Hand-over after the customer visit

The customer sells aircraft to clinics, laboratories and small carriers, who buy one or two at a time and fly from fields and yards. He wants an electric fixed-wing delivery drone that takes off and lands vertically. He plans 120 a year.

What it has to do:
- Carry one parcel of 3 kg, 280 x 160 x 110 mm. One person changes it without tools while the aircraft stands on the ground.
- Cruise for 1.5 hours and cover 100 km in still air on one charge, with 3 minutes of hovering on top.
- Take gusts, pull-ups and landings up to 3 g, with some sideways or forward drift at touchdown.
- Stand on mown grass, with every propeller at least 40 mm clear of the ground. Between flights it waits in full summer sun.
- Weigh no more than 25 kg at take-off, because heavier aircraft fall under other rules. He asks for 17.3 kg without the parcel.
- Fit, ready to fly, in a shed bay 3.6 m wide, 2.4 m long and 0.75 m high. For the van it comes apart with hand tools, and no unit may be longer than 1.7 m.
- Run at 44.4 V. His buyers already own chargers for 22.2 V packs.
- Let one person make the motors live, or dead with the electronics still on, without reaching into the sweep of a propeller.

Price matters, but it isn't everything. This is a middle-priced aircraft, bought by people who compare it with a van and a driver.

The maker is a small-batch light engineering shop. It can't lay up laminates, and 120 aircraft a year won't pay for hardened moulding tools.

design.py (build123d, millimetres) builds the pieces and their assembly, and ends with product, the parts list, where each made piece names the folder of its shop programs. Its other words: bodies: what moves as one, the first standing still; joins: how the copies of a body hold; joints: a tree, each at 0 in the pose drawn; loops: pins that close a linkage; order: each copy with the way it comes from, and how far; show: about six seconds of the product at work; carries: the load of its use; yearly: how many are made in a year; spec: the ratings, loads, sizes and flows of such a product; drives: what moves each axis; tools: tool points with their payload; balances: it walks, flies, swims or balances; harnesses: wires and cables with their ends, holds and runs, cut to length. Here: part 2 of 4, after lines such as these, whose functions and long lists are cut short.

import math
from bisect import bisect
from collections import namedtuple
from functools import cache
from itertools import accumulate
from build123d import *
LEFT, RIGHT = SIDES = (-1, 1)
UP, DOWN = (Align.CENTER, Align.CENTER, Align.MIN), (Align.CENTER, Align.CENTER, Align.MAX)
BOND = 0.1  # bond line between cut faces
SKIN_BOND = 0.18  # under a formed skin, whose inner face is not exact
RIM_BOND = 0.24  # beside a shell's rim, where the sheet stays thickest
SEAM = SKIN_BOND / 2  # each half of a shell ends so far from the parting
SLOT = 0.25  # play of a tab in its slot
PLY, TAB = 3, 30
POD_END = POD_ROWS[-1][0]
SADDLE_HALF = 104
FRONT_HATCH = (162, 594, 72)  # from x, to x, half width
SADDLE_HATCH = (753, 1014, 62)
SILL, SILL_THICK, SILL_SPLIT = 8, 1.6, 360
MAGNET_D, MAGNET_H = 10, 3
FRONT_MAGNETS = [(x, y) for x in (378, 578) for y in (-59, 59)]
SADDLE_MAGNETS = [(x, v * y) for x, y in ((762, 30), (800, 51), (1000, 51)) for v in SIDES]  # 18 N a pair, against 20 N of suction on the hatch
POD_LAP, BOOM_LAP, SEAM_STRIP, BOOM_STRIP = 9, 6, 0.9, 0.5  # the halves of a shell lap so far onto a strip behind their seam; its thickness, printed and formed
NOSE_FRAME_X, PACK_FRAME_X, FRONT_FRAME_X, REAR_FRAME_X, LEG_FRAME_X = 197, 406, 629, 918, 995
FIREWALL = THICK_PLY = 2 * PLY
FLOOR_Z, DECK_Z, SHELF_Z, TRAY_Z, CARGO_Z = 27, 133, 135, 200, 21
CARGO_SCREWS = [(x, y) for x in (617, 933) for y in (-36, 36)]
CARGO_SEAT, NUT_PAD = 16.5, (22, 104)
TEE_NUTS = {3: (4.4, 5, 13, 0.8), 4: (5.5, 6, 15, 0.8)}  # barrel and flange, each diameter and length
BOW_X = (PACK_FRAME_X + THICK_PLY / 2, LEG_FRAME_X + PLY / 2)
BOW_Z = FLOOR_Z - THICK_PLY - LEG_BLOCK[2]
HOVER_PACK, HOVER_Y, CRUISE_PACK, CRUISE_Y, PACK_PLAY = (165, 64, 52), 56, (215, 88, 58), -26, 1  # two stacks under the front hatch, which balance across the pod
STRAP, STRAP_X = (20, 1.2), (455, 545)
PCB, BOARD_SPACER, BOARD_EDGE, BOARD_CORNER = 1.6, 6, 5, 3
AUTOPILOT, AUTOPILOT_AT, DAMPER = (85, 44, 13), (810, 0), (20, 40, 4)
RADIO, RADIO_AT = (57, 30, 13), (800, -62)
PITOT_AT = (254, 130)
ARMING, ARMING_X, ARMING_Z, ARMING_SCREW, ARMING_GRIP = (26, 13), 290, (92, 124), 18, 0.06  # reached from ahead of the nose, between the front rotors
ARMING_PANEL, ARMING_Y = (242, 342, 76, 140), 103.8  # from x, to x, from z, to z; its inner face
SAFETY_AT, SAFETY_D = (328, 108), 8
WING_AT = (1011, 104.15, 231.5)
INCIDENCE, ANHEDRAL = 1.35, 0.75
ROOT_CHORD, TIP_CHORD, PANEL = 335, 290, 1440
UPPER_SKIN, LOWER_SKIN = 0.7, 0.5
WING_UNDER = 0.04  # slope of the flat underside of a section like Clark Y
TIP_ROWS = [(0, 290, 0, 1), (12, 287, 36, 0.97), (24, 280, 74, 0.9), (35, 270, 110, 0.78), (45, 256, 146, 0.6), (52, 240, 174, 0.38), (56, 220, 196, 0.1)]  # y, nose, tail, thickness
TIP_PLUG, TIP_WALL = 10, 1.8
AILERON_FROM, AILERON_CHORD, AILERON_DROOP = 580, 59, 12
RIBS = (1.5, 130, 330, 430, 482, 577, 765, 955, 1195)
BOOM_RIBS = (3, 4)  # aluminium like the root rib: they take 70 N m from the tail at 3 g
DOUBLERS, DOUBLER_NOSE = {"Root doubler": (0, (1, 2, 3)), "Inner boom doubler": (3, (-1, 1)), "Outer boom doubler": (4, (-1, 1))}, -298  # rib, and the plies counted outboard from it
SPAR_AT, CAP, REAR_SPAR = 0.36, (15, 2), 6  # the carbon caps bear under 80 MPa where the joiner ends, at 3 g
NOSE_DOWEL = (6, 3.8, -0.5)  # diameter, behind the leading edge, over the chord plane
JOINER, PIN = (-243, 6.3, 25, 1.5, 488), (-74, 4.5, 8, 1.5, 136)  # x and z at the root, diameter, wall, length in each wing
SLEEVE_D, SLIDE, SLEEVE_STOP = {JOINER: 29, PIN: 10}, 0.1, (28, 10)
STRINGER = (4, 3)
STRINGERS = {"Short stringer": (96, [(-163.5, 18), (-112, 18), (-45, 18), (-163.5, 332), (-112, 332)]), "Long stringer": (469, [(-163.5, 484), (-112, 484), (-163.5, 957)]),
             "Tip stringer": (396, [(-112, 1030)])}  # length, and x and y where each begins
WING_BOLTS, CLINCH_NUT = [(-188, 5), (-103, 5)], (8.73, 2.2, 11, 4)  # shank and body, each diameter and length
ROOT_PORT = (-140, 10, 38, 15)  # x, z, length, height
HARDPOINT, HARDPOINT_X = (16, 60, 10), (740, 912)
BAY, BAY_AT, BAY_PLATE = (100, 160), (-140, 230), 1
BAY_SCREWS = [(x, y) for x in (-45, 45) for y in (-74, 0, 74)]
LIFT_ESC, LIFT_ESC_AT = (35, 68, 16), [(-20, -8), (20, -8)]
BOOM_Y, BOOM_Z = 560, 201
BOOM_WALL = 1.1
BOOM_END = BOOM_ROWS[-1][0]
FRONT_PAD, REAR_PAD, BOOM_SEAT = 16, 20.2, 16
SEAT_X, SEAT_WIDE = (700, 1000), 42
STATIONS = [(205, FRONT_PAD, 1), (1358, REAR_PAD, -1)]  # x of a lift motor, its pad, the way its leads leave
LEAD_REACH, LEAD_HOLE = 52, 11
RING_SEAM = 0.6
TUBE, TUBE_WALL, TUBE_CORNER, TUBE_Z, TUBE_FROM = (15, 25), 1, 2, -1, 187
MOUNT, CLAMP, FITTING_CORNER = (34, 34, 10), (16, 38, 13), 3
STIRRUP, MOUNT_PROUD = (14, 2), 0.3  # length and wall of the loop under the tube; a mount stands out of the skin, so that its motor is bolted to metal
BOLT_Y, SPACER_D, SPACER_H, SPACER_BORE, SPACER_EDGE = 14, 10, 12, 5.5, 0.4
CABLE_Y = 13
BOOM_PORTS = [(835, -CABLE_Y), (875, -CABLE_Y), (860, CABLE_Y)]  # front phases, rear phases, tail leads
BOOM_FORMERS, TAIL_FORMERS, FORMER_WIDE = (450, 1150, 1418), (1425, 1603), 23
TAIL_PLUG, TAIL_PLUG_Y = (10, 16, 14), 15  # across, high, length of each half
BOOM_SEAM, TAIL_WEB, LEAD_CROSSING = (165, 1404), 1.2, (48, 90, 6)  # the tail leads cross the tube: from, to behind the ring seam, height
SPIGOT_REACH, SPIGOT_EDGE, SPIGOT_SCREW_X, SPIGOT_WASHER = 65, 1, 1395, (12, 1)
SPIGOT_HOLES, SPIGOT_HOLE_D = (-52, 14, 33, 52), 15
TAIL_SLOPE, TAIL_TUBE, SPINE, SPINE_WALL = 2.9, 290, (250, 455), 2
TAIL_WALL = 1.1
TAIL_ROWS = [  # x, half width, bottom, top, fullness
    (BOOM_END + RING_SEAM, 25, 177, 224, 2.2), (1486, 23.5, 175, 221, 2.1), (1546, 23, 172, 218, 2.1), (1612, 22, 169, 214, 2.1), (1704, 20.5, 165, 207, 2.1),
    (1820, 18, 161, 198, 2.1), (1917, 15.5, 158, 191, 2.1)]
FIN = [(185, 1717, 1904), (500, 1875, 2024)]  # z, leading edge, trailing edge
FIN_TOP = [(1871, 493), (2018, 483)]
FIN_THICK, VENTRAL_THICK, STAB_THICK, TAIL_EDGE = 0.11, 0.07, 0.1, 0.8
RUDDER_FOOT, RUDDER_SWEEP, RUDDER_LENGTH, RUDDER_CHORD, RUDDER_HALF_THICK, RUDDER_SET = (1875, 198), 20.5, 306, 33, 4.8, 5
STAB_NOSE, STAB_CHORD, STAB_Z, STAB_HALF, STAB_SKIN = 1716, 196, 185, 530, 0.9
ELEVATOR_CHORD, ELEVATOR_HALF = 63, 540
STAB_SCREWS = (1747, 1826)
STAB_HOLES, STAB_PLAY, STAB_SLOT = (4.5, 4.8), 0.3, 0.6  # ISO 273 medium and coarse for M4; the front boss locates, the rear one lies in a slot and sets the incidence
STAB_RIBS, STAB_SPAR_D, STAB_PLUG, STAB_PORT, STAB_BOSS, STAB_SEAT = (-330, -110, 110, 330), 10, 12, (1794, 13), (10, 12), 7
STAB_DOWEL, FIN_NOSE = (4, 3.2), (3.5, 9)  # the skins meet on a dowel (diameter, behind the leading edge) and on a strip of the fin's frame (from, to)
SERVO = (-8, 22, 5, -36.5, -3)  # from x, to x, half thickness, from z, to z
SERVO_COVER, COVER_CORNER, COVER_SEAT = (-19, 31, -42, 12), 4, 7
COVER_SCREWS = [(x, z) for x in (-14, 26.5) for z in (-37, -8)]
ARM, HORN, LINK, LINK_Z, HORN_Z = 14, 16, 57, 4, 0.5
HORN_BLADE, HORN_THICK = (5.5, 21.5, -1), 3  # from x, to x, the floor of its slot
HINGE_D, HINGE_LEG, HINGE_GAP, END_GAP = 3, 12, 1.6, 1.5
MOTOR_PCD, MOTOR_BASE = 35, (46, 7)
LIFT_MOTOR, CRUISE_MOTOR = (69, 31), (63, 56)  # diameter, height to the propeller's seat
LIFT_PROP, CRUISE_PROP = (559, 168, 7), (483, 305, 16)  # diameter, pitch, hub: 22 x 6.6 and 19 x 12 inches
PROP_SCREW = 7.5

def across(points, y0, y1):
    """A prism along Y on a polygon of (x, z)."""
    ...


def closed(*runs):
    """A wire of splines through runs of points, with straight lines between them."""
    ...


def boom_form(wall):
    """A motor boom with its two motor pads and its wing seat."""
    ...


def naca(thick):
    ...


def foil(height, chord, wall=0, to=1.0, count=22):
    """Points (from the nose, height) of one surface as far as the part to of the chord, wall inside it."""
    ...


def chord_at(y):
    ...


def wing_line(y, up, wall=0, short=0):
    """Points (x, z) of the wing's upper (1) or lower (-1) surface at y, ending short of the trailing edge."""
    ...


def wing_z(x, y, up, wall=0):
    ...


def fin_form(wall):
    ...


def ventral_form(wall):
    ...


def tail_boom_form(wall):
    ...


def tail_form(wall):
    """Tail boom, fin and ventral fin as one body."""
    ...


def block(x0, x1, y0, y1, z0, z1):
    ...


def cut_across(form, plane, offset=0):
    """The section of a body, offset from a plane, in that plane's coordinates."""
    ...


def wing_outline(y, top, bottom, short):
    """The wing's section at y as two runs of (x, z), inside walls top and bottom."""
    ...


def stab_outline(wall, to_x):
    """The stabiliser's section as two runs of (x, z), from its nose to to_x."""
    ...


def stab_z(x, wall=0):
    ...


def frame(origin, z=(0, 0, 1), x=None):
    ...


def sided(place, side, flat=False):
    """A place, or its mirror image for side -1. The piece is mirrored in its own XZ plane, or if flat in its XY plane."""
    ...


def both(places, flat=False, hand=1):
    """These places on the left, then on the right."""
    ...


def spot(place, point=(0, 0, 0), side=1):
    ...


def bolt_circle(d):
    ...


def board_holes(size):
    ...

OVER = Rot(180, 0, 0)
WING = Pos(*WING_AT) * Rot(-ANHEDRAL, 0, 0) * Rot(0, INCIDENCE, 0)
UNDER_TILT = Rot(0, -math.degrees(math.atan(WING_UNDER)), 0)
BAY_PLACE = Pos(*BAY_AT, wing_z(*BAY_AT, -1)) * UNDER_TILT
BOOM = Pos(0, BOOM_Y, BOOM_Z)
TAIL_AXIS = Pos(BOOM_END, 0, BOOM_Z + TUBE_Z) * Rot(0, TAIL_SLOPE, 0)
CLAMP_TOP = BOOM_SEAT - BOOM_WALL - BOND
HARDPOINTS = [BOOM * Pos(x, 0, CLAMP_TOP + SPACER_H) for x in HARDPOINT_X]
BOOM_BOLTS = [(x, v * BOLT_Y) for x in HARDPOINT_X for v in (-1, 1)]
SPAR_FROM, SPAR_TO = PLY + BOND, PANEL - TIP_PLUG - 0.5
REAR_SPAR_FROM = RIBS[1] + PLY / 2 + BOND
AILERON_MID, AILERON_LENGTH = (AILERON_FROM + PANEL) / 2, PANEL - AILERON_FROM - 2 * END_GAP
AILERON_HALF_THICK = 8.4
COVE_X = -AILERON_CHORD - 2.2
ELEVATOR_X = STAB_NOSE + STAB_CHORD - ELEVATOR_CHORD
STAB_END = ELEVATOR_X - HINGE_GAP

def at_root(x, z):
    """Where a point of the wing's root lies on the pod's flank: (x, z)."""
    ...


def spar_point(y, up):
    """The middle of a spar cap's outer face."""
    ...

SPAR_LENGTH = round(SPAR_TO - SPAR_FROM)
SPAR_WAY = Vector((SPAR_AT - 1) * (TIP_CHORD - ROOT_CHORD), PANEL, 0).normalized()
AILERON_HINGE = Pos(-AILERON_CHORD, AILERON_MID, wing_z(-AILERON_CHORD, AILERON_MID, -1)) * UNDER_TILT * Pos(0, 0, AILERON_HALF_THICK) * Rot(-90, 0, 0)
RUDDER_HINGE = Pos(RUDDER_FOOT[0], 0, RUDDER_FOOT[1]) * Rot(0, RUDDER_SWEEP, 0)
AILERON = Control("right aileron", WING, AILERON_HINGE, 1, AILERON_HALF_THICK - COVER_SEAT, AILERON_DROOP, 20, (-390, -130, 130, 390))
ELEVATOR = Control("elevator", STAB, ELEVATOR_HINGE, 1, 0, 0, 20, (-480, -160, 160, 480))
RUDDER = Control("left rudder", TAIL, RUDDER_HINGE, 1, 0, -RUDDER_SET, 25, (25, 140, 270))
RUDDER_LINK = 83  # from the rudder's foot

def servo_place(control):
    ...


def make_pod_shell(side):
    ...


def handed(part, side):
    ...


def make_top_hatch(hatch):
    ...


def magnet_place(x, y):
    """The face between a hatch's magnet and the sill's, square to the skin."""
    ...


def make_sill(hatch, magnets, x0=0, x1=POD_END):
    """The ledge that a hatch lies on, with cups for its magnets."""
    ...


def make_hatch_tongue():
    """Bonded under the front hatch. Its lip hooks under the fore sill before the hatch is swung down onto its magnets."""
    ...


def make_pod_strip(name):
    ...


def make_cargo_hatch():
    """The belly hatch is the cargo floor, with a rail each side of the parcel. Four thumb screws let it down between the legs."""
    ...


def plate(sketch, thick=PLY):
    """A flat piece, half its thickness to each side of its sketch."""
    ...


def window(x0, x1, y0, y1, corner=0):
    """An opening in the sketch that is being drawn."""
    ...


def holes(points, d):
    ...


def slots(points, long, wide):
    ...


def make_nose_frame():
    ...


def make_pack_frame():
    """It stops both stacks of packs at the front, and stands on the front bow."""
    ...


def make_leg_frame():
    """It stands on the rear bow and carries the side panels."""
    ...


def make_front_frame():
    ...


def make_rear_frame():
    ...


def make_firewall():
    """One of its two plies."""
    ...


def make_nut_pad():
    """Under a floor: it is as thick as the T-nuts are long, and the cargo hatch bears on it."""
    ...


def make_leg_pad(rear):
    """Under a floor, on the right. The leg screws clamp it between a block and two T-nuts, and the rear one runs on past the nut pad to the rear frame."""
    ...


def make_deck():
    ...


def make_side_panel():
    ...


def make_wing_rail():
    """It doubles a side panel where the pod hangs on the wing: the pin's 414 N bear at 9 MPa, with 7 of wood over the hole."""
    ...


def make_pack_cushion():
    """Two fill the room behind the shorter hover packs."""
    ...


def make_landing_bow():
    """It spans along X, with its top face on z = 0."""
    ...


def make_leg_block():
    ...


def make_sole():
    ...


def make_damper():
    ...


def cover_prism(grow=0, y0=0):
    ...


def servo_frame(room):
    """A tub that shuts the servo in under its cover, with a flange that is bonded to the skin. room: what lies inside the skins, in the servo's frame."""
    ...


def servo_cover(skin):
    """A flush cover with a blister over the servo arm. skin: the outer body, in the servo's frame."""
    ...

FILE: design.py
def make_wing_servo_frame(side):
    return handed(servo_frame(block(-50, 50, -20, COVER_SEAT - LOWER_SKIN - SKIN_BOND, -60, 60)), side)


def make_wing_servo_cover(side):
    return handed(servo_cover(block(-50, 50, -20, COVER_SEAT, -60, 60)), side)


def stab_form(wall, y0, y1, to_x=STAB_END):
    return Solid.extrude(Face(closed(*[[(x, y0, z) for x, z in run] for run in stab_outline(wall, to_x)])), (0, y1 - y0, 0))


def make_elevator_servo_frame():
    return servo_frame(stab_form(STAB_SKIN + SKIN_BOND, -80, 80).moved(servo_place(ELEVATOR).inverse()))


def make_elevator_servo_cover():
    return servo_cover(stab_form(0, -80, 80).moved(servo_place(ELEVATOR).inverse()))


def make_fin_servo_cover(side):
    return handed(servo_cover(fin_form(0).moved(servo_place(RUDDER).inverse())), -side)


def make_horn(drilled=True):
    """Its blade is bonded into a slot of the surface, and bears the 75 N of a stalled servo."""
    x0, x1, floor = HORN_BLADE
    with BuildSketch() as outline:
        Polygon((x0, floor), (x1, floor), (x1, 5), (1.8, HORN + 2.9), (-2.3, HORN - 2.5), (x0, 8.5), align=None)
        fillet([v for v in outline.vertices() if 0 < v.Y < 10], 2)
        with Locations((0, HORN)):
            Circle(3.5)
        if drilled:
            holes([(0, HORN)], 2)  # M2
    return plate(outline, HORN_THICK)



def surface_section(control):
    """The section behind the hinge line, with its nose bevelled for the throw."""
    if control.hinge is AILERON_HINGE:
        half, chord, tail = AILERON_HALF_THICK, AILERON_CHORD, AILERON_HALF_THICK - TAIL_EDGE
    elif control.hinge is RUDDER_HINGE:
        half, chord, tail = RUDDER_HALF_THICK, RUDDER_CHORD, 0
    else:
        half, chord, tail = round(stab_z(ELEVATOR_X), 1), ELEVATOR_CHORD, 0
    return [(0.6, -2), (2, -half), (chord, tail - TAIL_EDGE), (chord, tail + TAIL_EDGE), (2, half), (0.6, 2)]


RUDDER_TOP_MITRE = RUDDER_SWEEP + math.degrees(math.atan2(FIN_TOP[1][1] - FIN_TOP[0][1], FIN_TOP[1][0] - FIN_TOP[0][0]))


def horn_slot(z):
    x0, x1, floor = HORN_BLADE
    with BuildSketch(Plane(frame(((x0 + x1) / 2, floor, z), (0, 1, 0)))) as slot:
        SlotCenterToCenter(x1 - x0, HORN_THICK + SLOT)
    return slot.sketch


def control_surface(control, z0, z1, horn_z=0, mitres=(0, 0)):
    with BuildPart() as surface:
        with BuildSketch(Plane.XY.offset(z0 - 30)):
            Polygon(*surface_section(control), align=None)
        extrude(amount=z1 - z0 + 60)
        for z, mitre, keep in zip((z0, z1), mitres, (Keep.TOP, Keep.BOTTOM)):
            split(bisect_by=Plane(Pos(0, 0, z) * Rot(0, -mitre, 0)), keep=keep)
        with Locations(*[frame((0, 0, z), (1, 0, 0)) for z in control.stations]):
            Cylinder((HINGE_D + BOND) / 2, HINGE_LEG + 1, align=UP, mode=Mode.SUBTRACT)
        extrude(horn_slot(horn_z), amount=20, mode=Mode.SUBTRACT)
    return surface.part


def make_aileron():
    return control_surface(AILERON, -AILERON_LENGTH / 2, AILERON_LENGTH / 2)


def make_elevator():
    return control_surface(ELEVATOR, -ELEVATOR_HALF, ELEVATOR_HALF)


def make_rudder(side):
    return handed(control_surface(RUDDER, 0, RUDDER_LENGTH, RUDDER_LINK, (RUDDER_SWEEP, RUDDER_TOP_MITRE)), -side)


def hinge_spar_section(control):
    """The spar that closes the skins ahead of a hinge line."""
    x0, x1 = -HINGE_GAP - REAR_SPAR, -HINGE_GAP
    if control is ELEVATOR:
        a, b = [round(stab_z(ELEVATOR_X + x, STAB_SKIN + SKIN_BOND), 2) for x in (x0, x1)]
        return [(x0, -a), (x1, -b), (x1, b), (x0, a)]
    foot, roof = AILERON_HALF_THICK - LOWER_SKIN - SKIN_BOND, []
    for x in (x0, x1):
        under = spot(AILERON_HINGE, (x, -AILERON_HALF_THICK, 0))[0]
        roof.append((x, round(spot(AILERON_HINGE.inverse(), (under, 0, wing_z(under, PANEL, 1, UPPER_SKIN + BOND)))[1], 2)))
    return [*roof, (x1, foot), (x0, foot)]


def hinge_spar(control, z0, z1):
    with BuildPart() as spar:
        with BuildSketch(Plane.XY.offset(z0)):
            Polygon(*hinge_spar_section(control), align=None)
        extrude(amount=z1 - z0)
        with Locations(*[frame((0, 0, z), (1, 0, 0)) for z in control.stations]):
            Hole((HINGE_D + BOND) / 2)
    return spar.part


def make_wing_rear_spar(side):
    return handed(hinge_spar(AILERON, REAR_SPAR_FROM - AILERON_MID, SPAR_TO - AILERON_MID), side)


def make_stabiliser_rear_spar():
    return hinge_spar(ELEVATOR, BOND - STAB_HALF, STAB_HALF - BOND)


# Wing

def in_wing(point):
    return spot(WING.inverse(), point)


def lower_skin_holes():
    """Holes over the boom, for its spacers and cables: (x, y, diameter)."""
    over = [(*p, SPACER_D + 1) for p in BOOM_BOLTS] + [(*p, LEAD_HOLE + 3) for p in BOOM_PORTS]
    return [(*in_wing((x, BOOM_Y + y, BOOM_Z + BOOM_SEAT + 5))[:2], d) for x, y, d in over]


def aileron_room(up):
    with BuildPart() as room:
        with BuildSketch(Plane.XY if up > 0 else Plane(UNDER_TILT)), Locations((COVE_X, AILERON_FROM)):
            RectangleRounded(100, PANEL, 2, align=Align.MIN)
        extrude(amount=20, both=True)
    return room.part


def bay_room():
    with BuildPart() as room:
        with BuildSketch(Plane(BAY_PLACE)):
            RectangleRounded(BAY[0] + 0.6, BAY[1] + 0.6, 6.3)
        extrude(amount=5, both=True)
    return room.part


@cache
def wing_skin(up):
    wall = UPPER_SKIN if up > 0 else LOWER_SKIN
    with BuildPart() as skin:
        loft([Face(closed([(x, y, z) for x, z in wing_line(y, up)], [(x, y, z) for x, z in wing_line(y, up, wall)[::-1]])) for y in (0, PANEL)], ruled=True)
        add(aileron_room(up), mode=Mode.SUBTRACT)
        if up < 0:
            add([bay_room(), cover_prism(0.3).moved(servo_place(AILERON))], mode=Mode.SUBTRACT)
            with BuildSketch():
                for x, y, d in lower_skin_holes():
                    with Locations((x, y)):
                        Circle(d / 2)
            extrude(amount=-20, mode=Mode.SUBTRACT)
    return skin.part


def make_wing_skin(up, side):
    return handed(wing_skin(up), side)


def make_wing_tip(side):
    def sections(rows, top, bottom, short):
        runs = wing_outline(PANEL, top, bottom, short)
        return [Face(closed(*[[(x * (nose - tail) / TIP_CHORD - tail, y, z * thick) for x, z in run] for run in runs])) for y, nose, tail, thick in rows]

    plug = [(y, TIP_CHORD, 0, 1) for y in (-TIP_PLUG, 0)]
    with BuildPart() as tip:
        loft(sections(TIP_ROWS, 0, 0, 0))
        loft(sections(plug, UPPER_SKIN + BOND, LOWER_SKIN + SKIN_BOND, 3 - COVE_X))
        loft(sections(TIP_ROWS[:4], TIP_WALL, TIP_WALL, 5 - COVE_X), mode=Mode.SUBTRACT)
        loft(sections(plug, TIP_WALL, TIP_WALL, 5 - COVE_X), mode=Mode.SUBTRACT)
    return handed(tip.part, side)


def level(x, z, y):
    """Where a level line from this point of the root passes the section at y."""
    return x, z + y * math.tan(math.radians(ANHEDRAL))


def cap_notches(y):
    upper, lower = spar_point(y, 1), spar_point(y, -1)
    slots([(upper.X, upper.Z)], CAP[0] + BOND, 2 * CAP[1])
    slots([Location((lower.X, lower.Z), math.degrees(math.atan(WING_UNDER)))], CAP[0] + 0.6, 2 * CAP[1])


def hardpoint_slots(y, places):
    for place in places:
        x, _, z = in_wing(spot(place, (0, y + WING_AT[1] - BOOM_Y, HARDPOINT[2] / 2)))
        slots([Location((x, z), INCIDENCE)], HARDPOINT[0], HARDPOINT[2])


def doubler_stations(name):
    k, plies = DOUBLERS[name]
    return [RIBS[k] + n * PLY for n in plies]


def make_doubler(name):
    """One ply of a hub that lengthens a rib's bond on the torque tube, and passes the joiner's load to the spar's web."""
    stations = doubler_stations(name)
    y = sum(stations) / len(stations)
    with BuildSketch() as outline:
        add(Face(closed(*wing_outline(max(stations) + PLY / 2, UPPER_SKIN + BOND, LOWER_SKIN + SKIN_BOND, 12))))
        window(-ROOT_CHORD, DOUBLER_NOSE, -50, 50)
        window(spar_point(min(stations) - PLY / 2, 1).X - PLY / 2, 0, -50, 50)
        holes([level(*JOINER[:2], y)], SLEEVE_D[JOINER] + SLOT)
        cap_notches(y)
        if DOUBLERS[name][0] in BOOM_RIBS:
            hardpoint_slots(y, HARDPOINTS[:1])
    return plate(outline)


def make_stringer(name):
    with BuildPart() as stringer:
        Box(STRINGER[0], STRINGERS[name][0], STRINGER[1], align=UP)
    return stringer.part


def stringer_places(name):
    long, starts = STRINGERS[name]
    return both([WING * Pos(x, y + long / 2, wing_z(x, y, -1, LOWER_SKIN + SKIN_BOND)) * UNDER_TILT for x, y in starts])


def make_nose_dowel():
    """Both skins are bonded to it: it closes the torsion box at the leading edge."""
    with BuildPart() as dowel:
        Cylinder(NOSE_DOWEL[0] / 2, SPAR_LENGTH, align=UP)
    return dowel.part


def make_wing_rib(k, drilled=True):
    y = RIBS[k]
    upper, lower = spar_point(y, 1), spar_point(y, -1)

    def bay(x0, x1, rim=6):
        with BuildSketch(mode=Mode.PRIVATE) as opening:
            Polygon(*[(x, wing_z(x, y, up, rim)) for x, up in ((x0, -1), (x1, -1), (x1, 1), (x0, 1))], align=None)
            fillet(opening.vertices(), 4)
        return opening.sketch

    over_boom = k in BOOM_RIBS
    with BuildSketch() as outline:
        add(Face(closed(*wing_outline(y + PLY / 2, UPPER_SKIN + BOND, LOWER_SKIN + SKIN_BOND, 12))))
        for (x, z, *_, length), d in SLEEVE_D.items():
            if y < length:
                holes([level(x, z, y)], d + SLOT)
        for x in [x for long, starts in STRINGERS.values() for x, start in starts if start < y < start + long]:
            slots([(x, wing_z(x, y, -1, LOWER_SKIN + SKIN_BOND))], STRINGER[0] + SLOT, 2 * STRINGER[1] + SLOT)
        if k == 0:
            if drilled:
                holes(WING_BOLTS, round(CLINCH_NUT[0], 1))
            with Locations(ROOT_PORT[:2]):
                SlotOverall(*ROOT_PORT[2:], mode=Mode.SUBTRACT)
            add(bay(DOUBLER_NOSE - 22, DOUBLER_NOSE), mode=Mode.SUBTRACT)
        else:
            cap_notches(y)
            window(-ROOT_CHORD, NOSE_DOWEL[1] + NOSE_DOWEL[0] / 2 + BOND - chord_at(y), -50, 50)
            slots([(lower.X, lower.Z)], PLY + BOND, upper.Z - lower.Z)
            add(bay(upper.X + 18, -124, 9) if over_boom else bay(upper.X + 16, -88, 7), mode=Mode.SUBTRACT)
        if k > 4:
            add(bay(30 - chord_at(y), upper.X - 16), mode=Mode.SUBTRACT)
        if k > 1:
            x = -HINGE_GAP - REAR_SPAR - BOND
            Polygon(*[tuple(spot(AILERON_HINGE, p)[::2]) for p in ((x, 30, 0), (90, 30, 0), (90, -30, 0), (x, -30, 0))], align=None, mode=Mode.SUBTRACT)
        if over_boom:
            hardpoint_slots(y, HARDPOINTS)
    return plate(outline)


def make_cove_rib():
    with BuildSketch() as outline:
        add(Face(closed(*wing_outline(AILERON_FROM, UPPER_SKIN + BOND, LOWER_SKIN + SKIN_BOND, 6))))
        window(-ROOT_CHORD, -AILERON_CHORD - HINGE_GAP + BOND, -50, 50)
    return plate(outline)


def make_sleeve_stop():
    """Bonded across a sleeve's far end, it keeps the tube from wandering."""
    with BuildSketch() as outline:
        RectangleRounded(*SLEEVE_STOP, 2)
    return plate(outline)


def make_spar_web():
    def edge(y, up):
        return y / SPAR_WAY.Y, spar_point(y, up).Z - up * (CAP[1] + BOND)

    with BuildSketch() as outline:
        Polygon(edge(SPAR_FROM, -1), edge(SPAR_TO, -1), edge(SPAR_TO, 1), edge(SPAR_FROM, 1), align=None)
        for y in RIBS[1:]:
            slots([edge(y, 1)], PLY + BOND, edge(y, 1)[1] - edge(y, -1)[1])
        for y0, y1 in zip(RIBS[5:], (*RIBS[6:], SPAR_TO)):
            for y in (y0 + (y1 - y0) * k / 5 for k in range(1, 5)):
                with Locations((y, (edge(y, 1)[1] + edge(y, -1)[1]) / 2)):
                    SlotOverall(28, 12, mode=Mode.SUBTRACT)
    return plate(outline)


def make_hardpoint():
    with BuildPart() as bar:
        Box(*HARDPOINT, align=UP)
        with GridLocations(1, 2 * BOLT_Y, 1, 2):
            Hole(2.5)  # M5
    return bar.part

def make_bay_frame():
    with BuildPart() as ledge:
        with BuildSketch(Plane.XY.offset(LOWER_SKIN + SKIN_BOND)):
            RectangleRounded(BAY[0] + 14, BAY[1] + 14, 12)
            RectangleRounded(BAY[0] - 16, BAY[1] - 12, 6, mode=Mode.SUBTRACT)
        extrude(amount=1.8)
        with Locations(*[(x, y, BAY_PLATE) for x, y in BAY_SCREWS]):
            Cylinder(4, 5.5, align=UP)
            Hole(2)
        with BuildSketch():
            RectangleRounded(BAY[0] + 0.6, BAY[1] + 0.6, 6.3)
        extrude(amount=BAY_PLATE, mode=Mode.SUBTRACT)
    return ledge.part


def make_bay_plate():
    """It closes the torsion box and cools the two lift controllers. Its edges are deburred after cutting."""
    with BuildSketch() as outline:
        RectangleRounded(*BAY, 6)
        holes(BAY_SCREWS, 3.4)
    return plate(outline, BAY_PLATE)


# Booms

def boom_holes(up):
    """Holes in the upper or lower half of the right boom: (x, y, diameter). Those below let the driver in."""
    motors = [(x + u, v) for x, *_ in STATIONS for u, v in bolt_circle(MOTOR_PCD)]
    if up < 0:
        return [(*p, 8) for p in motors] + [(*p, 9.5) for p in BOOM_BOLTS] + [(SPIGOT_SCREW_X, 0, SPIGOT_WASHER[0] + 1)]
    ports = BOOM_PORTS + [(x + way * LEAD_REACH, -CABLE_Y) for x, _, way in STATIONS]
    return [(*p, LEAD_HOLE) for p in ports + BOOM_BOLTS]


def mount_opening(x):
    return make_case((MOUNT[0] + 2 * SKIN_BOND, MOUNT[1] + 2 * SKIN_BOND, 40), FITTING_CORNER).solid().moved(Pos(x, 0, 0))


@cache
def boom_shell(up):
    with BuildPart() as shell:
        add(boom_form(0) & block(0, BOOM_END, -50, 50, up * SEAM, up * 60))
        add(boom_form(BOOM_WALL), mode=Mode.SUBTRACT)
        with BuildSketch():
            for x, y, d in boom_holes(up):
                with Locations((x, y)):
                    Circle(d / 2)
        extrude(amount=up * 40, mode=Mode.SUBTRACT)
        if up > 0:
            add([mount_opening(x) for x, *_ in STATIONS], mode=Mode.SUBTRACT)
    return shell.part


def make_boom_shell(up, side):
    return handed(boom_shell(up), side)


def make_boom_strip(side):
    with BuildPart() as strip:
        add(boom_form(BOOM_WALL + SKIN_BOND) & block(*BOOM_SEAM, 0, 50, -BOOM_LAP, BOOM_LAP))
        add(boom_form(BOOM_WALL + SKIN_BOND + BOOM_STRIP), mode=Mode.SUBTRACT)
    return handed(strip.part, side)


TUBE_SEAT = (TUBE[0] + 2 * BOND, TUBE[1] + 2 * BOND, TUBE_CORNER - 0.5)


def tube_fitting(size, top, screws, d):
    """A block with a stirrup that closes round the boom's tube, so that the bond only locates it. Its top face is z = 0, and lies at top in the boom."""
    with BuildPart() as fitting:
        with BuildSketch():
            RectangleRounded(*size[:2], FITTING_CORNER)
            holes(screws, d)
        extrude(amount=-size[2])
        Box(STIRRUP[0], TUBE_SEAT[0] + 2 * STIRRUP[1], top - TUBE_Z + TUBE_SEAT[1] / 2 + STIRRUP[1], align=DOWN)
        with BuildSketch(Plane.YZ), Locations((0, TUBE_Z - top)):
            RectangleRounded(*TUBE_SEAT)
        extrude(amount=size[0], both=True, mode=Mode.SUBTRACT)
    return fitting.part


def make_motor_mount(pad):
    return tube_fitting(MOUNT, pad + MOUNT_PROUD, bolt_circle(MOTOR_PCD), 4.5)


def make_boom_clamp():
    return tube_fitting(CLAMP, CLAMP_TOP, [(0, -BOLT_Y), (0, BOLT_Y)], 5.5)


def make_boom_spacer():
    with BuildPart() as spacer:
        Cylinder(SPACER_D / 2, SPACER_H, align=UP)
        chamfer(spacer.edges().filter_by(GeomType.CIRCLE), SPACER_EDGE)
        Hole(SPACER_BORE / 2)
    return spacer.part


def make_boom_saddle(side):
    """It fills the wedge between the boom's seat and the wing."""
    wing = Solid.make_loft([closed(*[[(x, y, z) for x, z in run] for run in wing_outline(y, -BOND, -BOND, 0)]) for y in (400, 510)], True)
    with BuildPart() as saddle:
        with BuildSketch(Plane.XY.offset(BOOM_SEAT + BOND)):
            with Locations((sum(SEAT_X) / 2, 0)):
                RectangleRounded(SEAT_X[1] - SEAT_X[0] - 2, SEAT_WIDE, 18)
            for x0, x1 in ((750, 824), (922, 993)):
                window(x0, x1, -16, 16, 14)
            holes(BOOM_BOLTS, SPACER_D + SLOT)
            holes(BOOM_PORTS, LEAD_HOLE + 2)
        extrude(amount=9)
        add(wing.moved(BOOM.inverse() * WING), mode=Mode.SUBTRACT)
    return handed(saddle.part, side)


def former(form, x, tube_z, forked=False):
    """It centres the tube and leaves a cable way on each side. A forked one is open inboard, where a motor's phases lie on the tube."""
    with BuildSketch() as outline:
        add(min((cut_across(form, Plane.YZ, x + way * PLY / 2) for way in (-1, 1)), key=lambda face: face.area))
        for v, wide in zip(SIDES, (TUBE[0] if forked else FORMER_WIDE, FORMER_WIDE)):
            window(v * wide / 2, v * 50, tube_z - 50, tube_z + 50)
        slots([(0, tube_z)], TUBE[0], TUBE[1] + BOND)
    return plate(outline)


def joint_ring(form, x, tube_z):
    """It hoops a tube's mouth at the ring seam, and holds one half of the plug that mates as the spigot slides home."""
    with BuildSketch() as outline:
        add(min((cut_across(form, Plane.YZ, x + way * PLY / 2) for way in (-1, 1)), key=lambda face: face.area))
        window(-FORMER_WIDE / 2, -50, tube_z - 50, tube_z + 50)
        with Locations((0, tube_z)):
            RectangleRounded(TUBE[0] + SLOT, TUBE[1] + SLOT + BOND, TUBE_SEAT[2], mode=Mode.SUBTRACT)
        slots([(TAIL_PLUG_Y, round(tube_z))], *TAIL_PLUG[:2])
    return plate(outline)


def make_boom_former(k):
    form, x = boom_form(BOOM_WALL + 1.5 * BOND), BOOM_FORMERS[k]
    return former(form, x, TUBE_Z, True) if x < STATIONS[1][0] else joint_ring(form, x, TUBE_Z)


def make_tail_former():
    x = TAIL_FORMERS[0]
    return joint_ring(tail_boom_form(TAIL_WALL + RIM_BOND), x, BOOM_Z + TUBE_Z - (x - BOOM_END) * math.tan(math.radians(TAIL_SLOPE)))


SPIGOT = tuple(size - 2 * TUBE_WALL - SLIDE for size in TUBE)


def spigot_point(along, high=0):
    """A point of the spigot's side; aft of the joint it follows the tail boom down."""
    p = Vector(along, high).rotate(Axis.Z, -TAIL_SLOPE if along > 0 else 0)
    return p.X, p.Y


def make_spigot():
    half, knee = SPIGOT[1] / 2, SPIGOT[1] / 2 * math.tan(math.radians(TAIL_SLOPE / 2))
    with BuildPart() as spigot:
        with BuildSketch() as side:
            Polygon((-SPIGOT_REACH, -half), (-knee, -half), spigot_point(SPIGOT_REACH, -half), spigot_point(SPIGOT_REACH, half), (knee, half), (-SPIGOT_REACH, half), align=None)
            fillet([v for v in side.vertices() if abs(v.X) > 10], 3)
        extrude(amount=SPIGOT[0] / 2, both=True)
        chamfer(spigot.edges().filter_by(Axis.Z, reverse=True), SPIGOT_EDGE)  # clear of the tube's round corners
        with Locations(*[spigot_point(x) for x in SPIGOT_HOLES]):
            Hole(SPIGOT_HOLE_D / 2)
        with Locations(frame((SPIGOT_SCREW_X - BOOM_END, 0, 0), (0, 1, 0))):
            Hole(2)  # M4
    return spigot.part


# Tail

def rudder_room():
    """What is cut from the fin's skins for the rudder."""
    lean = math.radians(RUDDER_SWEEP)
    x, z = RUDDER_FOOT[0] - HINGE_GAP / math.cos(lean), RUDDER_FOOT[1]
    with BuildPart() as room:
        with BuildSketch(Plane.XZ) as notch:
            Polygon((x + 310 * math.tan(lean), z + 310), (x - END_GAP * math.tan(lean), z - END_GAP), (x + 200, z - END_GAP), (x + 200, z + 310), align=None)
            fillet(notch.vertices().sort_by(Axis.X)[0], 2)
        extrude(amount=40, both=True)
    return room.part


def tail_holes(inner):
    """(x, z, diameter) in the inner or outer half of a tail boom."""
    if inner:
        return [(x, STAB_Z, STAB_BOSS[0] + 1) for x in STAB_SCREWS] + [(STAB_PORT[0], STAB_Z, STAB_PORT[1])]
    return [(x, STAB_Z, 8) for x in STAB_SCREWS]


@cache
def tail_shell(inner):
    way = 1 if inner else -1
    with BuildPart() as shell:
        add(tail_form(0) & block(TAIL_ROWS[0][0], 2100, way * SEAM, way * 60, 0, 600))
        add(tail_form(TAIL_WALL), mode=Mode.SUBTRACT)
        for fin in (fin_form, ventral_form):  # the sheet draws thin over the crease at each fin's root
            add(fin(TAIL_WALL / 2) & tail_boom_form(TAIL_WALL / 4), mode=Mode.SUBTRACT)
        add(rudder_room(), mode=Mode.SUBTRACT)
        with BuildSketch(Plane.XZ):
            for x, z, d in tail_holes(inner):
                with Locations((x, z)):
                    Circle(d / 2)
        extrude(amount=40, both=True, mode=Mode.SUBTRACT)
        if inner:
            add(cover_prism(0.3).moved(servo_place(RUDDER)), mode=Mode.SUBTRACT)
    return shell.part


def make_tail_shell(inner, side):
    return handed(tail_shell(inner), -side)


def nose_strip(z0, z1):
    """A band of (x, z) along the fin's leading edge."""
    (low, a, _), (high, b, _) = FIN
    return [(a + (b - a) * (z - low) / (high - low) + aft, z) for z, aft in zip((z0, z0, z1, z1), FIN_NOSE + FIN_NOSE[::-1])]


def make_tail_strips():
    """The strips behind a tail boom's upper and lower seam stand on webs along its tube, which the former centres."""
    inside, x, ends = TAIL_WALL + SKIN_BOND, TAIL_FORMERS[1], (TAIL_FORMERS[0] + PLY, FIN[0][1] - 8)
    with BuildPart() as strips:
        add(block(*ends, -BOOM_LAP, BOOM_LAP, 0, 400))
        add(tail_boom_form(inside + SEAM_STRIP), mode=Mode.SUBTRACT)
        add([block(x - PLY / 2, x + PLY / 2, -FORMER_WIDE / 2, FORMER_WIDE / 2, 0, 400), block(*ends, -TAIL_WEB / 2, TAIL_WEB / 2, 0, 400)])
        add(tail_boom_form(inside), mode=Mode.INTERSECT)
        with Locations(TAIL_AXIS):
            Box(2 * TAIL_TUBE, TUBE[0] + 2 * SKIN_BOND, TUBE[1] + 2 * SKIN_BOND, mode=Mode.SUBTRACT)
        add(block(*LEAD_CROSSING[:2], -TAIL_WEB, TAIL_WEB, 0, TUBE[1] / 2 + LEAD_CROSSING[2]).moved(TAIL_AXIS), mode=Mode.SUBTRACT)
    return strips.part


@cache
def fin_frame():
    """Spine, nose strip, spars, rudder post, ribs and servo tub of the left fin."""
    inside, servo = TAIL_WALL + SKIN_BOND, servo_place(RUDDER)
    with BuildPart() as truss:
        with BuildSketch(Plane.XZ):
            Polygon((1757, 186), (1761, 186), (1898, 476), (1895.5, 476), align=None)
            with Locations((1720, 216)):
                Rectangle(54, 1.6, align=Align.MIN)
            with Locations((1800, 370), (1850, 473)):
                Rectangle(150, 1.6, align=Align.MIN)
        extrude(amount=20, both=True)
        add(block(-HINGE_GAP - 6, -HINGE_GAP, -20, 20, -15, 295).moved(RUDDER_HINGE))
        add([block(x0, x1, 1.5, 20, z - 1.5, z + 1.5).moved(servo) for z in (-30, 2) for x0, x1 in ((-40, -21), (33, 52))])
        add(block(-HINGE_GAP, 200, -30, 30, -100, 400).moved(RUDDER_HINGE), mode=Mode.SUBTRACT)
        add(fin_form(inside), mode=Mode.INTERSECT)
    with BuildPart() as bosses:
        with Locations(*[frame((x, 0, STAB_Z), (0, 1, 0)) for x in STAB_SCREWS]):
            Cylinder(7, 50)
        add(tail_boom_form(inside), mode=Mode.INTERSECT)
    wide, high = SPIGOT[0] / 2 - BOND, SPIGOT[1] / 2 - BOND
    with BuildPart() as fin:
        add(block(*SPINE, -wide, wide, -high, high).moved(TAIL_AXIS))
        chamfer(fin.edges(), SPIGOT_EDGE)
        add(truss.part)
        add(across(nose_strip(214, 476), -20, 20) & fin_form(inside))
        add(across([(1785, 172), (1790, 172), (1843, 112), (1839, 112)], -20, 20) & ventral_form(inside))
        add(block(SPINE[0] - 1, SPINE[1] + 1, SPINE_WALL - wide, wide - SPINE_WALL, SPINE_WALL - high, high - SPINE_WALL).moved(TAIL_AXIS), mode=Mode.SUBTRACT)
        add(bosses.part)
        add(servo_frame(fin_form(inside).moved(servo.inverse())).moved(servo))
        for x, d in zip(STAB_SCREWS, STAB_HOLES):
            with Locations(frame((x, -STAB_SEAT, STAB_Z), (0, -1, 0))):
                Cylinder(d / 2, 60, mode=Mode.SUBTRACT)
                Cylinder(4, 20, align=UP, mode=Mode.SUBTRACT)
        with BuildSketch(Plane.XZ.offset(-STAB_BOSS[1])):
            with Locations((STAB_SCREWS[0], STAB_Z)):
                Circle((STAB_BOSS[0] + STAB_PLAY) / 2)
            with Locations((STAB_SCREWS[1], STAB_Z)):
                SlotCenterToCenter(STAB_SLOT, STAB_BOSS[0] + STAB_PLAY)
        extrude(amount=-20, mode=Mode.SUBTRACT)
        with Locations(*[RUDDER_HINGE * frame((0, 0, z), (-1, 0, 0)) for z in RUDDER.stations]):
            Cylinder((HINGE_D + BOND) / 2, HINGE_LEG + 1, align=UP, mode=Mode.SUBTRACT)
    return fin.part


def make_fin_frame(side):
    return handed(fin_frame(), -side)


def make_stabiliser_skin(up):
    lines = [[(STAB_NOSE + u, -STAB_HALF, up * v) for u, v in foil(naca(STAB_THICK), STAB_CHORD, wall, (STAB_END - STAB_NOSE) / STAB_CHORD)] for wall in (0, STAB_SKIN)]
    with BuildPart() as skin:
        extrude(Face(closed(lines[0], lines[1][::-1])), amount=2 * STAB_HALF, dir=(0, 1, 0))
        if up < 0:
            add(cover_prism(0.3).moved(servo_place(ELEVATOR)), mode=Mode.SUBTRACT)
    return skin.part


STAB_DOWEL_HALF = STAB_HALF - STAB_PLUG - 1


def make_stabiliser_dowel():
    with BuildPart() as dowel:
        Cylinder(STAB_DOWEL[0] / 2, 2 * STAB_DOWEL_HALF)
    return dowel.part


def make_stabiliser_rib():
    with BuildSketch() as outline:
        add(Face(closed(*stab_outline(STAB_SKIN + SKIN_BOND, STAB_END - REAR_SPAR - BOND))))
        holes([(STAB_SCREWS[0], 0)], STAB_SPAR_D + SLOT)
        window(1762, 1812, -4.5, 4.5, 4)
        window(0, STAB_NOSE + STAB_DOWEL[1] + STAB_DOWEL[0] / 2 + BOND, -20, 20)
    return plate(outline)


def make_stabiliser_root(side):
    """It closes the stabiliser and fairs it into the tail boom; two bosses locate it there."""
    boss_end, plug_end = BOOM_Y - STAB_BOSS[1], STAB_HALF - STAB_PLUG
    with BuildPart() as root:
        add(stab_form(0, STAB_HALF + BOND, BOOM_Y - 11))
        add(tail_boom_form(-3 * BOND).moved(Pos(0, BOOM_Y, -STAB_Z)), mode=Mode.SUBTRACT)
        add(stab_form(STAB_SKIN + SKIN_BOND, plug_end, STAB_HALF + 1, STAB_END - REAR_SPAR - BOND))
        with Locations(*[frame((x, boss_end, 0), (0, 1, 0)) for x in STAB_SCREWS]):
            Cylinder(STAB_BOSS[0] / 2, 12, align=DOWN)
        chamfer([e for e in root.edges().filter_by(GeomType.CIRCLE) if abs(e.center().Y - boss_end) < 0.01], 0.5)
        with Locations(*[frame((x, boss_end, 0), (0, 1, 0)) for x in STAB_SCREWS]):
            Cylinder(2.5, 8, align=DOWN, mode=Mode.SUBTRACT)
        with BuildSketch(Plane.XZ.offset(-plug_end)):
            with Locations((STAB_SCREWS[0], 0)):
                Circle((STAB_SPAR_D + SLOT) / 2)
            with Locations((1786, 0)):
                RectangleRounded(60, 13, 4)
        extrude(amount=-STAB_PLUG - 7, mode=Mode.SUBTRACT)
        with Locations(frame((STAB_PORT[0], STAB_HALF, 0), (0, 1, 0))):
            Hole(STAB_PORT[1] / 2)
    return handed(root.part, side)


# Boards

def make_board(size, apron=0):
    with BuildPart() as board:
        with BuildSketch():
            with Locations((-apron / 2, 0)):
                RectangleRounded(size[0] + apron, size[1], BOARD_CORNER)
            holes(board_holes(size), 3.2)
        extrude(amount=PCB)
    return board.part



def make_ring(outer, bore, long):
    with BuildPart() as ring:
        Cylinder(outer / 2, abs(long), align=UP if long > 0 else DOWN)
        if bore:
            Hole(bore / 2)
    return ring.part


def make_case(size, corner=3):
    with BuildPart() as case:
        with BuildSketch():
            RectangleRounded(*size[:2], corner)
        extrude(amount=size[2])
    return case.part


def make_screw(standard, d, long):
    head, high, key = {"ISO4762": {2: (3.8, 2, 1.5), 3: (5.5, 3, 2.5), 4: (7, 4, 3), 5: (8.5, 5, 4)}, "ISO7380": {3: (5.7, 1.65, 2), 4: (7.6, 2.2, 2.5)},
                       "ISO10642": {2: (4.48, 0, 1.3)}}[standard][d]
    with BuildPart() as screw:
        Cylinder(d / 2, long, align=DOWN)
        if standard == "ISO10642":
            Cone(d / 2, head / 2, (head - d) / 2, align=DOWN)
        else:
            Cylinder(head / 2, high, align=UP)
            fillet(screw.edges().sort_by(Axis.Z)[-1], high * (0.8 if standard == "ISO7380" else 0.1))
        with BuildSketch(Plane.XY.offset(high)):
            RegularPolygon(key / 2, 6, major_radius=False)
        extrude(amount=-0.35 * d, mode=Mode.SUBTRACT)
    return screw.part


def make_thumb_screw(d, long, knob):
    with BuildPart() as screw:
        Cylinder(d / 2, long, align=DOWN)
        Cylinder(d, 6, align=UP)
        with Locations((0, 0, 6)):
            Cylinder(knob / 2, knob / 4, align=UP)
    return screw.part


def make_spigot_screw():
    """Its captive washer bears on z = 0."""
    d, thick = SPIGOT_WASHER
    with BuildPart() as screw:
        add(make_screw("ISO4762", 4, 20).moved(Pos(0, 0, thick)))
        Cylinder(d / 2, thick, align=UP)
    return screw.part


def make_flanged_nut(d, barrel, long, flange, thick):
    """A T-nut or a clinch nut: the flange bears on z = 0, the barrel points down."""
    with BuildPart() as nut:
        Cylinder(barrel / 2, long, align=DOWN)
        Cylinder(flange / 2, thick, align=UP)
        Hole(d / 2)
    return nut.part


def make_tail_connector(male):
    """The halves meet on z = 0; the plug's tapered nose finds the socket."""
    with BuildPart() as half:
        Box(*TAIL_PLUG, align=UP if male else DOWN)
        if male:
            Box(TAIL_PLUG[0] - 2.6, TAIL_PLUG[1] - 2.6, 7, align=DOWN)
            chamfer(half.edges().group_by(Axis.Z)[0], 0.5)
        else:
            Box(TAIL_PLUG[0] - 2, TAIL_PLUG[1] - 2, 8, align=DOWN, mode=Mode.SUBTRACT)
        Box(6, 9, 2 * TAIL_PLUG[2], mode=Mode.SUBTRACT)  # the ways of the six crimped contacts
    return half.part


def make_lock_nut():
    with BuildPart() as nut:
        with BuildSketch():
            RegularPolygon(6.5, 6, major_radius=False)
        extrude(amount=6.8)
        Cylinder(6, 9.2, align=UP)
        Hole(4)
    return nut.part


def make_spar_cap():
    with BuildPart() as cap:
        Box(*CAP, SPAR_LENGTH, align=UP)
    return cap.part


def make_boom_tube(x0, x1, screw_x=None):
    with BuildPart() as tube:
        with BuildSketch(Plane.YZ.offset(x0)):
            RectangleRounded(*TUBE, TUBE_CORNER)
            RectangleRounded(*[size - 2 * TUBE_WALL for size in TUBE], TUBE_CORNER - TUBE_WALL, mode=Mode.SUBTRACT)
        extrude(amount=x1 - x0)
        if screw_x:
            with Locations((screw_x, 0, 0)):
                Cylinder(2.1, TUBE[1], align=DOWN, mode=Mode.SUBTRACT)
    return tube.part


def make_stator(d, high):
    """Base, bearing tube and wound stack of an outrunner."""
    with BuildPart() as stator:
        with BuildSketch():
            Circle(MOTOR_BASE[0] / 2)
            holes(bolt_circle(MOTOR_PCD), 4)
        extrude(amount=MOTOR_BASE[1])
        Cylinder(11, high - 7, align=UP)
        with BuildSketch(Plane.XY.offset(MOTOR_BASE[1] + 5)):
            Circle(d / 2 - 4.5)
            with PolarLocations(d / 2 - 8, 24):
                Rectangle(12, 1.6, mode=Mode.SUBTRACT)
        extrude(amount=high - MOTOR_BASE[1] - 12.5)
        Hole(4.02)
    return stator.part


def make_rotor(d, high, shaft=0):
    """Magnet bell and shaft, with a pilot and two M3 for a lift propeller, or an M8 shaft so long."""
    with BuildPart() as rotor:
        with BuildSketch(Plane.XZ):
            Polygon((0, 1), (4, 1), (4, high - 6.9), (12, high - 6.9), (12, high - 6), (d / 2 - 4, high - 6), (d / 2 - 4, MOTOR_BASE[1] + 5), (d / 2, MOTOR_BASE[1] + 5),
                    (d / 2, high - 5), (d / 2 - 2, high - 3), (12, high - 3), (12, high), (0, high), align=None)
        revolve()
        with PolarLocations(d / 4 + 4, 6):
            Hole(6.5)
        with Locations((0, 0, high)):
            Cylinder(4 if shaft else 1.98, shaft or 4, align=UP)
            if not shaft:
                with GridLocations(2 * PROP_SCREW, 1, 2, 1):
                    Hole(1.5, 6.5)
    return rotor.part


def make_propeller(d, pitch, hub, hand, bore):
    """Two twisted blades along X; hand 1 blows toward -Z when it turns anticlockwise."""
    rows = [(0.04, 0.07, 0.8 * hub), (0.13, 0.1, 0.7 * hub), (0.24, 0.17, 0.6 * hub), (0.4, 0.19, 0.5 * hub), (0.6, 0.165, 0.4 * hub), (0.8, 0.12, 0.27 * hub),
            (0.94, 0.075, 0.18 * hub), (1, 0.03, 0.1 * hub)]  # radius and chord as parts of the tip radius, thickness
    with BuildPart() as blade:
        for k, (r, chord, thick) in enumerate(rows):
            twist = math.degrees(math.atan(pitch / (math.pi * d * r))) * min(0.4 * k, 1)
            with BuildSketch(Plane.YZ.offset(r * d / 2)):
                Ellipse(chord * d / 4, thick / 2, rotation=hand * twist)
        loft()
    with BuildPart() as propeller:
        Cylinder(16, hub, align=UP)
        with Locations((0, 0, hub / 2)), PolarLocations(0, 2):
            add(blade.part)
        Hole(bore / 2)
        if bore < 8:
            with GridLocations(2 * PROP_SCREW, 1, 2, 1):
                Hole(1.6)
    return propeller.part


def make_servo_case():
    x0, x1, half, z0, z1 = SERVO
    with BuildPart() as case:
        add(block(x0, x1, -half, half, z0, z1))
        fillet(case.edges().filter_by(Axis.Z), 1)
        with Locations((0, 0, z1)):
            Hole(2.52, 6)
    return case.part


def make_servo_arm():
    with BuildPart() as arm:
        with BuildSketch(Plane.XY.offset(-1)):
            Circle(4)
            with Locations((ARM / 2, 0)):
                SlotCenterToCenter(ARM, 5)
            holes([(ARM, 0)], 2)
        extrude(amount=3)
        Cylinder(2.5, 5.9 - SERVO[4], align=DOWN)
    return arm.part


def make_link_ball():
    with BuildPart() as ball:
        Sphere(2.5)
        Cylinder(3, 4, mode=Mode.INTERSECT)
        Hole(1.05)
    return ball.part


def make_link_socket():
    with BuildPart() as socket:
        Cylinder(3.75, 2.8)
        with Locations(frame((3, 0, 0), (1, 0, 0))):
            Cylinder(1.9, 13, align=UP)
        with Locations(frame((16, 0, 0), (1, 0, 0))):
            Hole(1, 9)
        Sphere(2.53, mode=Mode.SUBTRACT)
    return socket.part


def make_hinge_leaf(forked):
    """Half of a pinned point hinge: the fork with its pin points forward, the tongue aft."""
    with BuildPart() as leaf:
        with Locations(frame((0, 0, 0), (-1 if forked else 1, 0, 0))):
            Cylinder(HINGE_D / 2, HINGE_LEG, align=UP)
        if forked:
            Cylinder(1.1, 2)
            Box(4, 4, 1.1, mode=Mode.SUBTRACT)
            Cylinder(0.5, 2)
        else:
            with Locations((0, 0, -1.5), (0, 0, 1.5)):
                Box(4, 4, 2, mode=Mode.SUBTRACT)
            Cylinder(1.3, 1)
            Hole(0.53)
    return leaf.part


def make_strap(pack):
    """A loop round a stack of two packs and the floor under them."""
    wide, high = pack[1], 2 * pack[2] + PLY
    with BuildPart() as strap:
        with BuildSketch(Plane.YZ), Locations((0, high / 2 - PLY)):
            RectangleRounded(wide + 2 * STRAP[1], high + 2 * STRAP[1], STRAP[1])
            Rectangle(wide, high, mode=Mode.SUBTRACT)
        extrude(amount=STRAP[0] / 2, both=True)
    return strap.part


def make_controller(size):
    """A motor controller with a finned lid."""
    with BuildPart() as controller:
        add(make_case(size))
        with Locations((0, 0, size[2])), GridLocations(4, 4, *((1, 9) if size[0] > size[1] else (7, 1))):
            Box(*((size[0] - 12, 2) if size[0] > size[1] else (2, size[1] - 12)), 4, mode=Mode.SUBTRACT)
    return controller.part


def make_arming_socket():
    """Its flange bears on z = 0 from below, and its mouth passes the panel."""
    with BuildPart() as socket:
        Box(2 * ARMING_SCREW + 8, ARMING[1] + 3, 4, align=DOWN)
        with Locations((0, 0, PLY)):
            Box(*ARMING, 20, align=DOWN)
            Box(ARMING[0] - 3, ARMING[1] - 3, 10, align=DOWN, mode=Mode.SUBTRACT)
        with GridLocations(2 * ARMING_SCREW, 1, 2, 1):
            Hole(1.5)
    return socket.part


def make_arming_plug():
    with BuildPart() as plug:
        with Locations((0, 0, PLY)):
            Box(ARMING[0] - 3, ARMING[1] - 3 + ARMING_GRIP, 10, align=DOWN)
            Box(*ARMING, 22, align=UP)
        fillet(plug.edges().group_by(Axis.Z)[-1].filter_by(Axis.Y), 8)
        with Locations(frame((0, 0, 17), (0, 1, 0))):
            Hole(4)
    return plug.part


def make_safety_button():
    with BuildPart() as button:
        Cylinder(SAFETY_D / 2, 14, align=DOWN)
        Cylinder(5.5, 2, align=UP)
        Cylinder(3, 6, align=UP)
    return button.part


def make_pitot():
    """The stem stands along Z through the flank, with its collar on z = 0; the probe points forward."""
    with BuildPart() as pitot:
        Cylinder(6, 2, align=UP)
        with Locations((0, 0, -10)):
            Cylinder(3, 48, align=UP)
        with Locations(frame((0, 0, 34), (-1, 0, 0))):
            Cylinder(2, 80, align=UP)
        with Locations(frame((-80, 0, 34), (-1, 0, 0))):
            Hole(0.6, 20)
    return pitot.part


def make_radio():
    with BuildPart() as radio:
        add(make_case(RADIO))
        with Locations(frame((-RADIO[0] / 2, -8, RADIO[2] / 2), (-1, 0, 0))):
            Cylinder(3.5, 80, align=UP)
    return radio.part


# Where the copies sit

def on_control(control, place, flat=False):
    return sided(control.carrier * place, control.side, flat)


def on_servo(control, place):
    return on_control(control, servo_place(control) * place)


def posed(control):
    return Rot(0, 0, control.pose)


def level_at(x, z, y):
    """On a level line through a point of the right wing's root, pointing outboard."""
    across_x, high = at_root(x, z)
    return frame((across_x, y, high), (0, 1, 0))


ACROSS, ALONG = Plane.YZ.location, Plane.XZ.location
MOTORS = [sided(BOOM * Pos(x, 0, pad + MOUNT_PROUD), side) for side in SIDES for x, pad, _ in STATIONS]  # left front, left rear, right front, right rear
MOTOR_HANDS = (-1, 1, 1, -1)
PROPS = [motor * Pos(0, 0, LIFT_MOTOR[1]) for motor in MOTORS]
BOWS = [Pos(x, 0, BOW_Z) * Rot(0, 0, 90) for x in BOW_X]
ROOT_NUTS = [WING * frame((x, PLY, z), (0, 1, 0)) for x, z in WING_BOLTS]
TAIL_JOINT = BOOM * frame((BOOM_END + RING_SEAM / 2, TAIL_PLUG_Y, TUBE_Z), (1, 0, 0))
LIFT_ESCS = [BAY_PLACE * Pos(x, y, BAY_PLATE) for x, y in LIFT_ESC_AT]
ARMING_PLACES = [frame((ARMING_X, ARMING_Y, z), (0, 1, 0)) for z in ARMING_Z]
PITOT = frame((PITOT_AT[0], ARMING_Y + PLY, PITOT_AT[1]), (0, 1, 0))
SLEEVE_ENDS = [level_at(x, z, SADDLE_HALF + 0.5 + long + PLY / 2) * Pos((d - SLEEVE_STOP[0]) / 2, 0, 0) for (x, z, *_, long), d in SLEEVE_D.items()]
AUTOPILOT_Z = TRAY_Z + PLY + DAMPER[2]

if __name__ == "__main__":
    magnet, insert_m2, insert_m3, insert_m4 = make_ring(MAGNET_D, 0, MAGNET_H), make_ring(3, 2, -3), make_ring(4, 3, -4), make_ring(5, 4, -6)
    tee_m3, tee_m4, clinch_nut = make_flanged_nut(3, *TEE_NUTS[3]), make_flanged_nut(4, *TEE_NUTS[4]), make_flanged_nut(6, *CLINCH_NUT)
    firewall, side_panel, wing_rail, damper, board_spacer = make_firewall(), make_side_panel(), make_wing_rail(), make_damper(), make_ring(8, 5.2, BOARD_SPACER)
    bow, leg_block, sole, nut_pad, cushion = make_landing_bow(), make_leg_block(), make_sole(), make_nut_pad(), make_pack_cushion()
    leg_pads, leg_pad_places = [make_leg_pad(rear) for rear in (False, True)], both([Pos(0, 0, FLOOR_Z - THICK_PLY / 2)], True)
    hover_pack, cruise_pack, hover_strap, cruise_strap = make_case(HOVER_PACK), make_case(CRUISE_PACK), make_strap(HOVER_PACK), make_strap(CRUISE_PACK)
    arming_socket, arming_plug, thumb_screw, hatch_screw = make_arming_socket(), make_arming_plug(), make_thumb_screw(6, 16, 20), make_thumb_screw(4, 12, 16)
    ribs, cove_rib, web, cap, sleeve_stop = [make_wing_rib(k) for k in range(len(RIBS))], make_cove_rib(), make_spar_web(), make_spar_cap(), make_sleeve_stop()
    rib_places = [both([WING * Pos(0, y, 0) * ALONG], True) for y in RIBS]
    doublers = {name: [place * ply for ply in [make_doubler(name)] for place in both([WING * Pos(0, y, 0) * ALONG for y in doubler_stations(name)], True)] for name in DOUBLERS}
    stringers, nose_dowel = {name: [place * strip for strip in [make_stringer(name)] for place in stringer_places(name)] for name in STRINGERS}, make_nose_dowel()
    joiner_sleeve, pin_sleeve = [make_ring(outer, d + SLIDE, long) for (_, _, d, _, long), outer in SLEEVE_D.items()]

    joiner, pin = [level_at(x, z, -SADDLE_HALF - long) * make_ring(d, d - 2 * wall, 2 * (SADDLE_HALF + long)) for x, z, d, wall, long in (JOINER, PIN)]
    hardpoint, bay_frame, bay_plate, lift_esc, aileron = make_hardpoint(), make_bay_frame(), make_bay_plate(), make_controller(LIFT_ESC), make_aileron()
    boom_lower, boom_tube, tail_tube = make_boom_shell(-1, RIGHT), make_boom_tube(TUBE_FROM, BOOM_END - 0.4, SPIGOT_SCREW_X), make_boom_tube(0.4, TAIL_TUBE)
    front_mount, rear_mount, clamp, spacer, spigot = make_motor_mount(FRONT_PAD), make_motor_mount(REAR_PAD), make_boom_clamp(), make_boom_spacer(), make_spigot()
    boom_formers, right_boom_strip, tail_former, tail_strips = [make_boom_former(k) for k in range(3)], make_boom_strip(RIGHT), make_tail_former(), make_tail_strips()
    left_boom_strip, tail_socket, tail_plug, spigot_screw = make_boom_strip(LEFT), make_tail_connector(False), make_tail_connector(True), make_spigot_screw()
    stab_rib = make_stabiliser_rib()
    servo_case, servo_arm, horn, ball, socket, rod = make_servo_case(), make_servo_arm(), make_horn(), make_link_ball(), make_link_socket(), make_ring(2, 0, -40)
    fork, tongue = make_hinge_leaf(True), make_hinge_leaf(False)
    stator, rotor, props = make_stator(*LIFT_MOTOR), make_rotor(*LIFT_MOTOR), {hand: make_propeller(*LIFT_PROP, hand, 4) for hand in (-1, 1)}
    cover_screw, link_screw, plate_screw, board_screw = make_screw("ISO10642", 2, 6), make_screw("ISO4762", 2, 8), make_screw("ISO7380", 3, 6), make_screw("ISO7380", 3, 12)
    panel_screw, prop_screw, leg_screw, cross_screw = make_screw("ISO7380", 3, 8), make_screw("ISO4762", 3, 12), make_screw("ISO7380", 4, 20), make_screw("ISO4762", 4, 10)
    motor_screw, stab_screw, boom_bolt = make_screw("ISO4762", 4, 16), make_screw("ISO4762", 4, 25), make_screw("ISO4762", 5, 35)
    magnets = [magnet_place(x, y) for x, y in FRONT_MAGNETS + SADDLE_MAGNETS]
    cover_screws = [frame((x, 0, z), (0, 1, 0)) for x, z in COVER_SCREWS]

    assembly = Compound(children=[
        Pos(0, 0, DECK_Z + PLY / 2) * make_deck(),  # Deck-1
        Location() * make_pod_shell(LEFT),  # Left pod shell-1
        Location() * make_pod_shell(RIGHT),  # Right pod shell-1
        Location() * make_pod_strip("Upper nose strip"),  # Upper nose strip-1
        Location() * make_pod_strip("Lower nose strip"),  # Lower nose strip-1
        Location() * make_pod_strip("Belly strip"),  # Belly strip-1
        Location() * make_pod_strip("Saddle strip"),  # Saddle strip-1
        Location() * make_pod_strip("Upper stern strip"),  # Upper stern strip-1
        Location() * make_pod_strip("Lower stern strip"),  # Lower stern strip-1
        Location() * make_top_hatch(FRONT_HATCH),  # Front hatch-1
        Location() * make_top_hatch(SADDLE_HATCH),  # Saddle hatch-1
        Location() * make_hatch_tongue(),  # Hatch tongue-1
        Location() * make_sill(FRONT_HATCH, FRONT_MAGNETS, x1=SILL_SPLIT),  # Fore sill-1
        Location() * make_sill(FRONT_HATCH, FRONT_MAGNETS, x0=SILL_SPLIT),  # Aft sill-1
        Location() * make_sill(SADDLE_HATCH, SADDLE_MAGNETS),  # Saddle sill-1
        *[place * magnet for place in magnets],  # Hatch magnet
        *[place * Pos(0, 0, -MAGNET_H) * magnet for place in magnets],  # Sill magnet
        Location() * make_cargo_hatch(),  # Cargo hatch-1
        *[Pos(x, y, CARGO_SEAT) * OVER * hatch_screw for x, y in CARGO_SCREWS],  # Cargo screw
        *[Pos(x, y, FLOOR_Z) * tee_m4 for x, y in CARGO_SCREWS],  # Floor nut
        *[Pos(x, 0, FLOOR_Z - THICK_PLY / 2) * nut_pad for x, _ in CARGO_SCREWS[::2]],  # Nut pad
        Pos(BOW_X[0], 0, 0) * ACROSS * make_pack_frame(),  # Pack frame-1
        Pos(BOW_X[1], 0, 0) * ACROSS * make_leg_frame(),  # Leg frame-1
        Pos(NOSE_FRAME_X + PLY / 2, 0, 0) * ACROSS * make_nose_frame(),  # Nose frame-1
        Pos(FRONT_FRAME_X + PLY / 2, 0, 0) * ACROSS * make_front_frame(),  # Front frame-1
        Pos(REAR_FRAME_X + PLY / 2, 0, 0) * ACROSS * make_rear_frame(),  # Rear frame-1
        *[Pos(POD_END - FIREWALL / 2 + way * PLY / 2, 0, 0) * ACROSS * firewall for way in (-1, 1)],  # Firewall
